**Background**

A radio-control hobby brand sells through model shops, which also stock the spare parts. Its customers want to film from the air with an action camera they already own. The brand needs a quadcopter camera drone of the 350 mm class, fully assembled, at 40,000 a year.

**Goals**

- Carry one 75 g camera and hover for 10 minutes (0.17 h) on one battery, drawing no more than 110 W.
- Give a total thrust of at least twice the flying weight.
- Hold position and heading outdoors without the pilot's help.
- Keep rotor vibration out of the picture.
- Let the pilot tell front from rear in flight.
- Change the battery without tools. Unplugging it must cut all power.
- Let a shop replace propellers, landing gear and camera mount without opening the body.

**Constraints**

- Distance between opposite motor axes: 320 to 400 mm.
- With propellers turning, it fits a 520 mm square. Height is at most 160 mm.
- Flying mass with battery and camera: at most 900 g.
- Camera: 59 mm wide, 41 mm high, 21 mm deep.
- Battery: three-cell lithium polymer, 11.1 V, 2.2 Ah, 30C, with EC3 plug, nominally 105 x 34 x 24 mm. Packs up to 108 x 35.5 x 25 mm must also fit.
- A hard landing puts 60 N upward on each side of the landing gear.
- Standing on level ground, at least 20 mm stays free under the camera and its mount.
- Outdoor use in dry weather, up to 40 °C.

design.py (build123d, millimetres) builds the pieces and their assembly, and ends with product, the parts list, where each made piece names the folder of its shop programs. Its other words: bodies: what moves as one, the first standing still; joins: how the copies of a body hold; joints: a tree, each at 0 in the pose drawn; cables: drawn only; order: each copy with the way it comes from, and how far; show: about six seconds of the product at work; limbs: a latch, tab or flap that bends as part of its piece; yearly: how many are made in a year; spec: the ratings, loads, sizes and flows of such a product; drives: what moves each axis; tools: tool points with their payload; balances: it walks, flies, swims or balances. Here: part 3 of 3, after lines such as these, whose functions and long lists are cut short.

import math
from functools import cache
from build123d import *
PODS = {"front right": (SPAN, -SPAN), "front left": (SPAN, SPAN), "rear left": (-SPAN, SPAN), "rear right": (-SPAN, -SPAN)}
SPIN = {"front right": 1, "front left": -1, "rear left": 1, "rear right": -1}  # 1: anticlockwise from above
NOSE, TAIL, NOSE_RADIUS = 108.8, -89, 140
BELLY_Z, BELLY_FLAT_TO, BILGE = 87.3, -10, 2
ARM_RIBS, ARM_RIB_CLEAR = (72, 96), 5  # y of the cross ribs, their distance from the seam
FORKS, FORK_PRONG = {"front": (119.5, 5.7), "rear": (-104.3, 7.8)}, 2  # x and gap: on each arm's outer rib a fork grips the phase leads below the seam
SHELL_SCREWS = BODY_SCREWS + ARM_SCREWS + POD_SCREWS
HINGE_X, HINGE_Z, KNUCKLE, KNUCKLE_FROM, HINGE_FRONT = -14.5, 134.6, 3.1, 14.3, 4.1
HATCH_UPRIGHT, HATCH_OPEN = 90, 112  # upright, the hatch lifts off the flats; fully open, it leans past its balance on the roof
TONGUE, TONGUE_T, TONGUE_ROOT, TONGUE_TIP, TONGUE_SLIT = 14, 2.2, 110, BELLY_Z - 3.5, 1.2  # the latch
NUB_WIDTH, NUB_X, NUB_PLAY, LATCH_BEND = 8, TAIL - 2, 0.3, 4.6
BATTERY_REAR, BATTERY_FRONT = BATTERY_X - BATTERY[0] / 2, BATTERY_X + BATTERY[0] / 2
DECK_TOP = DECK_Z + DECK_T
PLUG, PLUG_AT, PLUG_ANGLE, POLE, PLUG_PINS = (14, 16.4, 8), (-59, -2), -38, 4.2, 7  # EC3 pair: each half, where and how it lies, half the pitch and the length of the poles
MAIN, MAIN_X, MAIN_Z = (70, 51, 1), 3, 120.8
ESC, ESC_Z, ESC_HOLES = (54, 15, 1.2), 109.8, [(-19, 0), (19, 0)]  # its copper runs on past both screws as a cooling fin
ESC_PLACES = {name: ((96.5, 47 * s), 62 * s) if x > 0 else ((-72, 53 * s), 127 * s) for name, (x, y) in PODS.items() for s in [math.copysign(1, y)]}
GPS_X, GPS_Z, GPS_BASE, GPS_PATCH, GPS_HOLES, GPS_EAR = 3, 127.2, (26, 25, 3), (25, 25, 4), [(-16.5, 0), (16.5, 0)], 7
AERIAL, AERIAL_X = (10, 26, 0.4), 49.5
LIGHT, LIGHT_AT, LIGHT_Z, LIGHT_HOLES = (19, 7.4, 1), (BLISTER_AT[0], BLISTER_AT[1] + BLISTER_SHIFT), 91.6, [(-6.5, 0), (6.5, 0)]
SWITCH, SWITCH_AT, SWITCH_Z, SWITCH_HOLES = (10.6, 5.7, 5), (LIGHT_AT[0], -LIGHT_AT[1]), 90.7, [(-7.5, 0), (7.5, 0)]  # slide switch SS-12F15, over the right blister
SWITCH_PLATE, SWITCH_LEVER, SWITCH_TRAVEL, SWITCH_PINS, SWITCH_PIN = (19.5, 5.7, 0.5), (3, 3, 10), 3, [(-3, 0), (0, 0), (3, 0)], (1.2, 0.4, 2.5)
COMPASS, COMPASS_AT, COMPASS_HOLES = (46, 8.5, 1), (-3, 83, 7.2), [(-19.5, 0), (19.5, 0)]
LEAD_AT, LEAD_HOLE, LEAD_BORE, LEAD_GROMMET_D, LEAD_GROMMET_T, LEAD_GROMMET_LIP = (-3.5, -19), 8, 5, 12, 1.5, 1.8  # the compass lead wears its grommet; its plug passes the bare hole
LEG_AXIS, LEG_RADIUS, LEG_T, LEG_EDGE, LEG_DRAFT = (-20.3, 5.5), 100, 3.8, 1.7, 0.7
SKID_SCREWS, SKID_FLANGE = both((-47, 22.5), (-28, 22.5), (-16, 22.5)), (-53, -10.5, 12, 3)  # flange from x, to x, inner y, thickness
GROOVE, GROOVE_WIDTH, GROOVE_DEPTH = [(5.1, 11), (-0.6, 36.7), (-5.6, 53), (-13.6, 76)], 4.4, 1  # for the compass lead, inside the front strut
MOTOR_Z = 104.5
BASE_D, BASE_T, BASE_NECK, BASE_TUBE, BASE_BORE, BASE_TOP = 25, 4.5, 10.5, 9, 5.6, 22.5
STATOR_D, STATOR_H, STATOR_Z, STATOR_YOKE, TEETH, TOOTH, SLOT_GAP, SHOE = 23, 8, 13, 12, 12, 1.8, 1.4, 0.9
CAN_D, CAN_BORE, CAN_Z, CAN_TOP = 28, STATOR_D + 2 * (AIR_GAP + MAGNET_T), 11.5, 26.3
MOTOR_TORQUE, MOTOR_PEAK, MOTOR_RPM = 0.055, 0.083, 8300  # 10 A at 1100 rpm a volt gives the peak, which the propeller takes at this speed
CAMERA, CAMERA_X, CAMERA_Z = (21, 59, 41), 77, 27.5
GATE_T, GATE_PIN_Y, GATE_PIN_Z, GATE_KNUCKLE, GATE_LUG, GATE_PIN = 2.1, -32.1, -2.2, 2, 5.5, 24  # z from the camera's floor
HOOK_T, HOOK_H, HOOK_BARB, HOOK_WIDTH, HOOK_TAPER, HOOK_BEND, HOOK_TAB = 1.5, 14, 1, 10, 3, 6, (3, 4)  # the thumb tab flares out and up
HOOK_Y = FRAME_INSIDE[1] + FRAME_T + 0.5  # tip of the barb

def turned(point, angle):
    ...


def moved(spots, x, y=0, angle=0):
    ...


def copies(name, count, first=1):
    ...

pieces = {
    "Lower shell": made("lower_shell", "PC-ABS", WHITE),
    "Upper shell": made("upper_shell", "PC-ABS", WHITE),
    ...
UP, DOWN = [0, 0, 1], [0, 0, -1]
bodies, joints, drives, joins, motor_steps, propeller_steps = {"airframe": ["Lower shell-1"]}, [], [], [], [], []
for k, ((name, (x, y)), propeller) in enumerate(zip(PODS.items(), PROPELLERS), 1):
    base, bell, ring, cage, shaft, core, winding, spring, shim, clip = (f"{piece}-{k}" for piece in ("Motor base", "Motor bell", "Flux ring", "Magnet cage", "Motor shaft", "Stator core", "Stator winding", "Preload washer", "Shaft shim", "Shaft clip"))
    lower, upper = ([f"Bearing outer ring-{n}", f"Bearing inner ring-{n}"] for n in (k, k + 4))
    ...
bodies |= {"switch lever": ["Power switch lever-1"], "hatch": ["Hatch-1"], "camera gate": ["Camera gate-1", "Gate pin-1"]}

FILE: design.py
joints += [
    {"name": "power switch", "type": "slide", "on": "airframe", "moves": "switch lever", "at": [*SWITCH_AT, SWITCH_Z], "axis": [1, 0, 0], "range": [0, SWITCH_TRAVEL], "holds_by": ["Power switch lever-1", "Power switch-1"]},
    {"name": "hatch", "type": "hinge", "on": "airframe", "moves": "hatch", "at": [HINGE_X, 0, HINGE_Z], "axis": [0, 1, 0], "range": [0, HATCH_OPEN], "after": {"hatch latch": LATCH_BEND}, "holds_by": "hand"},  # latched when shut, and leaning on the roof when open
    {"name": "camera gate", "type": "hinge", "on": "airframe", "moves": "camera gate", "at": [CAMERA_X, GATE_PIN_Y, CAMERA_Z + GATE_PIN_Z], "axis": [-1, 0, 0], "range": [0, 100], "after": {"gate hook": HOOK_BEND}, "lifted": True, "holds_by": ["Camera gate-1", "Camera frame-1"]}]  # shut, its hook hangs on the bead; unhooked, it swings down
limbs = [
    {"name": "hatch latch", "of": "Hatch-1", "box": [[TAIL - 5, -TONGUE / 2 - 0.5, TONGUE_TIP - 1], [TAIL + 2, TONGUE / 2 + 0.5, TONGUE_ROOT]], "at": [TAIL - 0.9, 0, TONGUE_ROOT], "axis": [0, 1, 0], "range": [0, LATCH_BEND]},
    {"name": "gate hook", "of": "Camera gate-1", "box": [[-HOOK_WIDTH, HOOK_Y - 0.5, -0.3], [HOOK_WIDTH, HOOK_Y + 4 + HOOK_TAB[0], HOOK_H + HOOK_TAB[1] + 1]], "at": [CAMERA_X, HOOK_Y + HOOK_BARB + HOOK_T / 2, CAMERA_Z - 0.3], "axis": [-1, 0, 0], "range": [0, HOOK_BEND]}]
joins += [["Gate pin-1", "Camera gate-1", "press"], ["Badge-1", "Upper shell-1", "glue"], ["Battery pad-1", "Battery tray-1", "glue"], ["Stop pad-1", "Battery tray-1", "glue"], ["Pull tab-1", "Battery-1", "glue"],
          ["Barometer ring-1", "Main board-1", "glue"], ["Barometer pad-1", "Barometer ring-1", "glue"],
          *[[fuse, "Main board-1", "glue"] for fuse in copies("Arm fuse", 4)],  # soldered
          ["Light lens-1", "Lower shell-1", "glue"], ["Camera screen-1", "Camera-1", "glue"], ["Receiver aerial-1", "Battery tray-1", "glue"],
          ["Battery socket-1", "Battery tray-1", "rests"],  # it hangs on 50 mm leads: the pair is lifted out of the bay and parted with both hands
          ["Battery plug-1", "Battery socket-1", "press"],  # held by its sprung contacts, and pulled by hand after each flight
          *[[pad, "Camera frame-1", "glue"] for pad in copies("Camera pad", 2)], ["Lead grommet-1", "Lower shell-1", "snap"], *[[grommet, "Main board-1", "snap"] for grommet in copies("Board grommet", 4)],
          *[[washer, pin, "snap"] for washer, pin in zip(copies("Anti-drop washer", 2), copies("Anti-drop pin", 2))], *[[pin, damper, "rests"] for pin, damper in zip(copies("Anti-drop pin", 2), copies("Damper", 2, 2))],
          *[[damper, plate, "snap"] for damper in copies("Damper", 4) for plate in ("Upper damper plate-1", "Lower damper plate-1")]]


def put(names, way, travel):
    return {"put": [names] if isinstance(names, str) else names, "from": way, "travel": travel}


# Motors, controllers, main board and battery socket are soldered up on the bench, as one loom, before any of them is fitted.
# The compass lead goes in with its grommet and is plugged into the main board before the shells close; its other end is plugged into the compass once the skid is on.
order = [
    {"put": ["Lower shell-1"]}, *motor_steps, put(copies("Motor screw", 16), DOWN, 15),
    put("Lead grommet-1", DOWN, 8), put("Light lens-1", UP, 35), put("Light board-1", UP, 25), put(copies("Light screw", 2), UP, 25), put(["Power switch-1", "Power switch lever-1"], UP, 35), put(copies("Switch screw", 2), UP, 28),
    put(copies("Speed controller", 4), UP, 10), put(copies("Controller screw", 8), UP, 10),
    {"group": "tray", "steps": [{"put": ["Battery tray-1"]}, put("Battery pad-1", DOWN, 22), {"put": ["Stop pad-1"], "path": [[-4, 0, 0], [0, 0, -18]]}, put("Receiver aerial-1", UP, 8)]}, put("@tray", UP, 25), put(copies("Tray screw", 4), UP, 30),
    {"group": "main board", "steps": [{"put": ["Main board-1"]}, put(copies("Arm fuse", 4), UP, 6), put(copies("Board grommet", 4), UP, 6), put(copies("Board eyelet", 4), DOWN, 6), put("Barometer ring-1", UP, 6), put("Barometer pad-1", UP, 6)]},
    put("@main board", UP, 10), put("Battery socket-1", UP, 12), put(copies("Board washer", 4), UP, 6), put(copies("Board screw", 4), UP, 12),
    {"group": "top", "steps": [{"put": ["Upper shell-1"]}, put("Badge-1", UP, 5), put(["GPS module-1", "GPS patch aerial-1"], DOWN, 28), put("GPS shield-1", DOWN, 20), put(copies("GPS screw", 2), DOWN, 26)]},
    put("@top", UP, 55), put(copies("Shell screw", len(SHELL_SCREWS)), DOWN, 35),
    put("Right skid-1", DOWN, 15), put("Compass board-1", [0, 1, 0], 10), put("Compass cover-1", [0, 1, 0], 10), put(copies("Compass screw", 2), [0, 1, 0], 14),
    put("Left skid-1", DOWN, 15), put(copies("Skid screw", len(SKID_SCREWS)), DOWN, 15),
    {"group": "camera frame", "steps": [{"put": ["Camera frame-1"]}, put(copies("Camera pad", 2), DOWN, 50)]},
    {"group": "camera mount", "steps": [{"put": ["Upper damper plate-1"]}, put(copies("Damper", 4), DOWN, 10), put("Lower damper plate-1", DOWN, 10), put(copies("Anti-drop pin", 2), UP, 20), put(copies("Anti-drop washer", 2), DOWN, 5),
                                        put("@camera frame", DOWN, 12), put(copies("Frame screw", 2), UP, 20)]},  # the dampers are buttoned in on the bench, with both sides of the plates in reach
    put("@camera mount", DOWN, 15), put(copies("Mount screw", 3), DOWN, 70),
    put(["Camera-1", "Camera front-1", "Camera screen-1"], DOWN, 50), put("Camera gate-1", DOWN, 22), put("Gate pin-1", [1, 0, 0], 26), *propeller_steps,
    {"group": "pack", "steps": [{"put": ["Battery-1"]}, put("Pull tab-1", DOWN, 28)]}, put("@pack", [-1, 0, 0], 125), {"put": ["Battery plug-1"], "path": [[*turned((-PLUG_PINS - 0.2, 0), PLUG_ANGLE), 0], [0, 0, 25]]},
    {**put("Hatch-1", UP, 20), "turn": {"at": [HINGE_X, 0, HINGE_Z], "axis": [0, 1, 0], "angle": HATCH_UPRIGHT}}]

# ---- Where the leads end, in each board's own x and y
BATTERY_PADS = [(-31, 13), (-31, 6)]  # plus, minus
POWER_PADS = {name: [(math.copysign(u, x), math.copysign(22.3, y)) for u in (22.5, 18.3)] for name, (x, y) in PODS.items()}
SIGNAL_PLUGS = {name: (math.copysign(11.5, x), math.copysign(22, y)) for name, (x, y) in PODS.items()}
GPS_PLUG, COMPASS_PLUG, SWITCH_PLUG, LIGHT_PLUG, AERIAL_PLUG = (31.5, 10), (-2.5, -22), (5, -22), (0, 22), (32.2, -8.6)
ESC_POWER_PADS, ESC_SIGNAL_PADS, ESC_PHASE_PADS = [(-19.6, 5.3), (-19.6, -5.3)], [(-15.9, -5.6), (-13.1, -5.6)], [(4.2, 0), (9, 0), (13.8, 0)]
LIGHT_PADS, COMPASS_SOCKET = [(-2.8, 2.3), (0, 2.3), (2.8, 2.3)], (-1, 0)
SILICONE = {colour: f"{colour} rubber" for colour in ("red", "black", "yellow", "white")}
PACK_WIRE, POWER_WIRE, SIGNAL_WIRE, COAX = 3.4, 1.8, 0.8, 1.13  # 14 AWG, 20 AWG, 28 AWG
# The 14 AWG leads, plus and minus, as Bezier curves that bend no tighter than three diameters
SOCKET_LEADS = [(16, [(-26, -2, 134), (-31, -11, 142)], 16), (14, [(-19, -15, 141), (-35, -23, 121)], 5)]  # rise from the board, way, run into the socket
PACK_LEADS = [(14, [(-89, 2, 121), (-87, 24, 102), (-84, 8, 96), (BATTERY_REAR, -5, 94)]), (10, [(-88, 5, 116), (-85, 16, 106), (-87, 3, 90), (BATTERY_REAR, -14, 97)])]  # run out of the plug, way down the tail
FOUR_WAY = ("red", "black", "yellow", "white")


def lead(d, colour, *points):
    ways = [(Vector(b) - Vector(a)).normalized() for a, b in zip(points, points[1:])]
    headings = [(a + b).normalized() for a, b in zip([ways[0], *ways], [*ways, ways[-1]])]
    return {"d": d, "finish": SILICONE[colour], "through": [["airframe", [round(v, 2) for v in p], [round(v, 3) for v in way]] for p, way in zip(points, headings)]}


def ribbon(colours, across, way, ends, twist=0):
    """Cores side by side along one way, from pin 1 on, each to an end of its own. twist: how far the ribbon turns about z on its way."""
    shifts = [Vector(across) * (SIGNAL_WIRE + 0.05) * (k - (len(colours) - 1) / 2) for k in range(len(colours))]
    return [lead(SIGNAL_WIRE, colour, *[tuple(Vector(p) + shift.rotate(Axis.Z, twist * n / (len(way) - 1))) for n, p in enumerate(way)], end) for colour, shift, end in zip(colours, shifts, ends)]


def on_main(spot, z):
    return MAIN_X + spot[0], spot[1], MAIN_Z + z


def arm_leads(name):
    """Supply and signal from the main board to one speed controller, and its three phases on to the motor."""
    (px, py), ((cx, cy), angle), s = PODS[name], ESC_PLACES[name], math.copysign(1, PODS[name][1])
    on_esc = lambda u, v, z=0: (*moved([(u, v)], cx, cy, angle)[0], ESC_Z + ESC[2] + z)
    leads = []
    for k, (colour, start, (u, v)) in enumerate(zip(("red", "black"), POWER_PADS[name], ESC_POWER_PADS)):
        way = [(34 - 3 * k, s * (27.5 + k), 113.5 - 2 * k), (52, s * 28, 115 - 2 * k), (70, s * 24.5, 116.5 - 2 * k)] if px > 0 else [(-28 + 3 * k, s * 27, 113 - 2 * k), (-41, s * 27.5, 115.5 - 2 * k)]
        leads.append(lead(POWER_WIRE, colour, on_main(start, 0), on_main((start[0], start[1] + 1.5 * s), -4.5 - k), *way, on_esc(u - 4, v, 3.2), on_esc(u, v, 0.3)))
    (u, v), first = SIGNAL_PLUGS[name], ESC_SIGNAL_PADS[0]
    way = [(22, s * 30, 120), (36, s * 29.5, 117.5), (54, s * 26, 118.5), (72, s * 22, 118)] if px > 0 else [(-17, s * 31, 120.5), (-30, s * 30, 117.5), (-44, s * 27, 118.5)]
    leads += ribbon(("white", "black"), (-0.7 * s, 0, -0.7 * s), [on_main((u, v + 2 * s), 2.2), on_main((u * 1.15, v + 6 * s), 1.8), *way, on_esc(first[0] - 7, first[1] * 0.6, 4.4)], [on_esc(*pad, 0.3) for pad in ESC_SIGNAL_PADS])
    for k, (colour, (u, v)) in enumerate(zip(("red", "black", "yellow"), ESC_PHASE_PADS[::SPIN[name]])):  # all stators are alike: a clockwise rotor has red and yellow changed over at its controller
        across = 1.9 * (1 - k) * s
        if px > 0:
            way = [(116.5 + across, s * 82, 110.2), (FORKS["front"][0] + across, s * ARM_RIBS[1], 109.6), (121.5 + across, s * 104, 110)]
        else:
            way = [(-93.5 + across * 1.3, s * 84, 110.2), (FORKS["rear"][0] + across * 1.3, s * ARM_RIBS[1], 109.6), (-111.5 + across * 1.3, s * 104, 110)]
        under, end = (Vector(px, py) + (Vector(*way[-1][:2]) - Vector(px, py)).normalized() * radius + Vector(across * 0.7, 0) for radius in (CAN_D / 2, 8.5))
        leads.append(lead(POWER_WIRE, colour, on_esc(u, v, 0.3), on_esc(u + 5, s * across * -0.9, 2.6), *way, (under.X, under.Y, MOTOR_Z + BASE_T + 2.5), (end.X, end.Y, MOTOR_Z + STATOR_Z - 3.2)))
    return leads


def pack_leads(k, colour):
    """One pole, from the main board to the socket and from the plug to the pack."""
    pole = lambda x: (*moved([(x, (POLE, -POLE)[k])], *PLUG_AT, PLUG_ANGLE)[0], DECK_TOP + PLUG[2] / 2)
    (rise, way, run), (out, down) = SOCKET_LEADS[k], PACK_LEADS[k]
    curves = [Edge.make_bezier(on_main(BATTERY_PADS[k], MAIN[2]), on_main(BATTERY_PADS[k], MAIN[2] + rise), *way, pole(PLUG[0] + run), pole(PLUG[0])), Edge.make_bezier(pole(-PLUG[0]), pole(-PLUG[0] - out), *down)]
    return [{"d": PACK_WIRE, "finish": SILICONE[colour], "through": [["airframe", [round(v, 2) for v in curve @ (n / 8)], [round(v, 3) for v in curve % (n / 8)]] for n in range(9)]} for curve in curves]


def down_the_strut():
    """In the groove of the right front strut, where a bead of adhesive holds it and takes any pull."""
    spots = Edge.make_spline([Vector(*p) for p in GROOVE]).positions([0.85, 0.68, 0.51, 0.34, 0.17, 0.05])
    return [(p.X, -LEG_AXIS[0] - math.sqrt((LEG_RADIUS + SIGNAL_WIRE / 2) ** 2 - (p.Y - LEG_AXIS[1]) ** 2), p.Y) for p in spots]


# Rails and loads
#   11.1 V from the pack through the EC3 pair, 14 AWG, 40 A at most, to the main board's planes; pulling the plug isolates everything.
#     A fuse there would drop the aircraft, so it has none: the processor reads the pack's voltage and lands before it is flat.
#   11.1 V on to each speed controller through a 15 A fuse of its own, 20 AWG, 10 A; from it three phases, 20 AWG, to its motor, which has neither brake nor encoder.
#   5 V, 0.5 A from the main board's converter, behind a resettable fuse: status light (3-way ribbon, plug) and buzzer.
#     The slide switch under the belly (2 cores, plug) enables the converter.
#   3.3 V, 0.2 A from that: processor, gyroscope, barometer, receiver with its aerial (coaxial lead, U.FL plug) and GPS (4-way, plug).
#     The compass (4-way, a plug at each end) has a bus of its own and a current-limited feed, so that a wet or cut lead leaves the gyroscope working.
#   One signal pair with a plug from the processor to each controller; without pulses the controller stops its motor.
cables = [
    *pack_leads(0, "red"), *pack_leads(1, "black"), *[cable for name in PODS for cable in arm_leads(name)],
    *ribbon(FOUR_WAY, (0, 1, 0), [on_main((GPS_PLUG[0] + 2, GPS_PLUG[1]), 2.2), (54, 10, 123.5), (68, 9.5, 118), (75, 9, 119.5), (72, 8.5, 124), (58, 8, 125.3), (42, 8, 127.8), (26, 8, 128.6)], [(GPS_X + GPS_BASE[0] / 2, 6.5 + k, GPS_Z + 1.5) for k in range(4)]),
    *ribbon(("red", "white", "black"), (-1, 0, 0), [on_main((LIGHT_PLUG[0], LIGHT_PLUG[1] + 2), 2.2), (4, 30.5, 120.5), (6, 30, 110), (11, 26.5, 99)], [(*pad, LIGHT_Z + LIGHT[2]) for pad in moved(LIGHT_PADS, *LIGHT_AT)], twist=-180),
    *ribbon(("red", "white"), (1, 0, 0), [on_main((SWITCH_PLUG[0] - 0.5, SWITCH_PLUG[1] - 2), 2.2), (7.5, -30.5, 120.5), (10, -29.5, 112), (14.5, -23.5, 104)], [(*pin, SWITCH_Z + SWITCH[2] + SWITCH_PIN[2]) for pin in moved(SWITCH_PINS[1:], *SWITCH_AT)]),
    *ribbon(FOUR_WAY, (1, 0, 0), [on_main((COMPASS_PLUG[0], COMPASS_PLUG[1] - 2), 2.2), (1.5, -30.5, 120.5), (1.5, -28, 109), (-2, -21, 100), (*LEAD_AT, BELLY_Z + 5), (*LEAD_AT, BELLY_Z - 1.5),
                                  (-6.5, -21, 83.2), (-11.5, -28, 83.5), (-13, -36, 83.5), (-13, -43.5, 81.5), (-13, -50.3, 75.4), *down_the_strut(), (4, -80.3, 10)],
            [(COMPASS_AT[0] + COMPASS_SOCKET[0] + 2, COMPASS[2] + 1.4 - COMPASS_AT[1], COMPASS_AT[2] + 1.5 - k) for k in range(4)]),
    lead(COAX, "black", on_main(AERIAL_PLUG, MAIN[2] + 1.7), (41, -8.4, 123.2), (AERIAL_X - 3, -4, 121), (AERIAL_X, 0, DECK_TOP + AERIAL[2]))]

run_up = lambda turns: {f"{name} rotor": 360 * turns * SPIN[name] for name in PODS}
product = {
    "name": "Camera quadcopter drone, 350 mm class",
    "yearly": 40000,
    "pieces": pieces,
    "bodies": bodies,
    "joins": joins,
    "joints": joints,
    "limbs": limbs,
    "drives": drives,
    "tools": [{"on": "Camera frame-1", "at": [CAMERA_X, 0, CAMERA_Z + CAMERA[2] / 2], "payload_kg": 0.075}],
    "balances": True,
    "cables": cables,
    "order": order,
    "show": [{"move": {"hatch latch": LATCH_BEND}, "seconds": 0.2}, {"move": {"hatch": HATCH_OPEN}, "seconds": 0.8}, {"move": {"hatch": 0}, "seconds": 0.8}, {"move": {"hatch latch": 0}, "seconds": 0.2},
             {"move": {"power switch": SWITCH_TRAVEL}, "seconds": 0.2}, {"light": True, "seconds": 0.3}, {"move": run_up(1), "seconds": 1.2}, {"move": run_up(9), "seconds": 3, "steady": True}],
    "spec": {"grams": 795, "volts": 11.1, "watts": 110, "run_hours": 0.17, "use": "outdoor", "rpm": MOTOR_RPM},
}
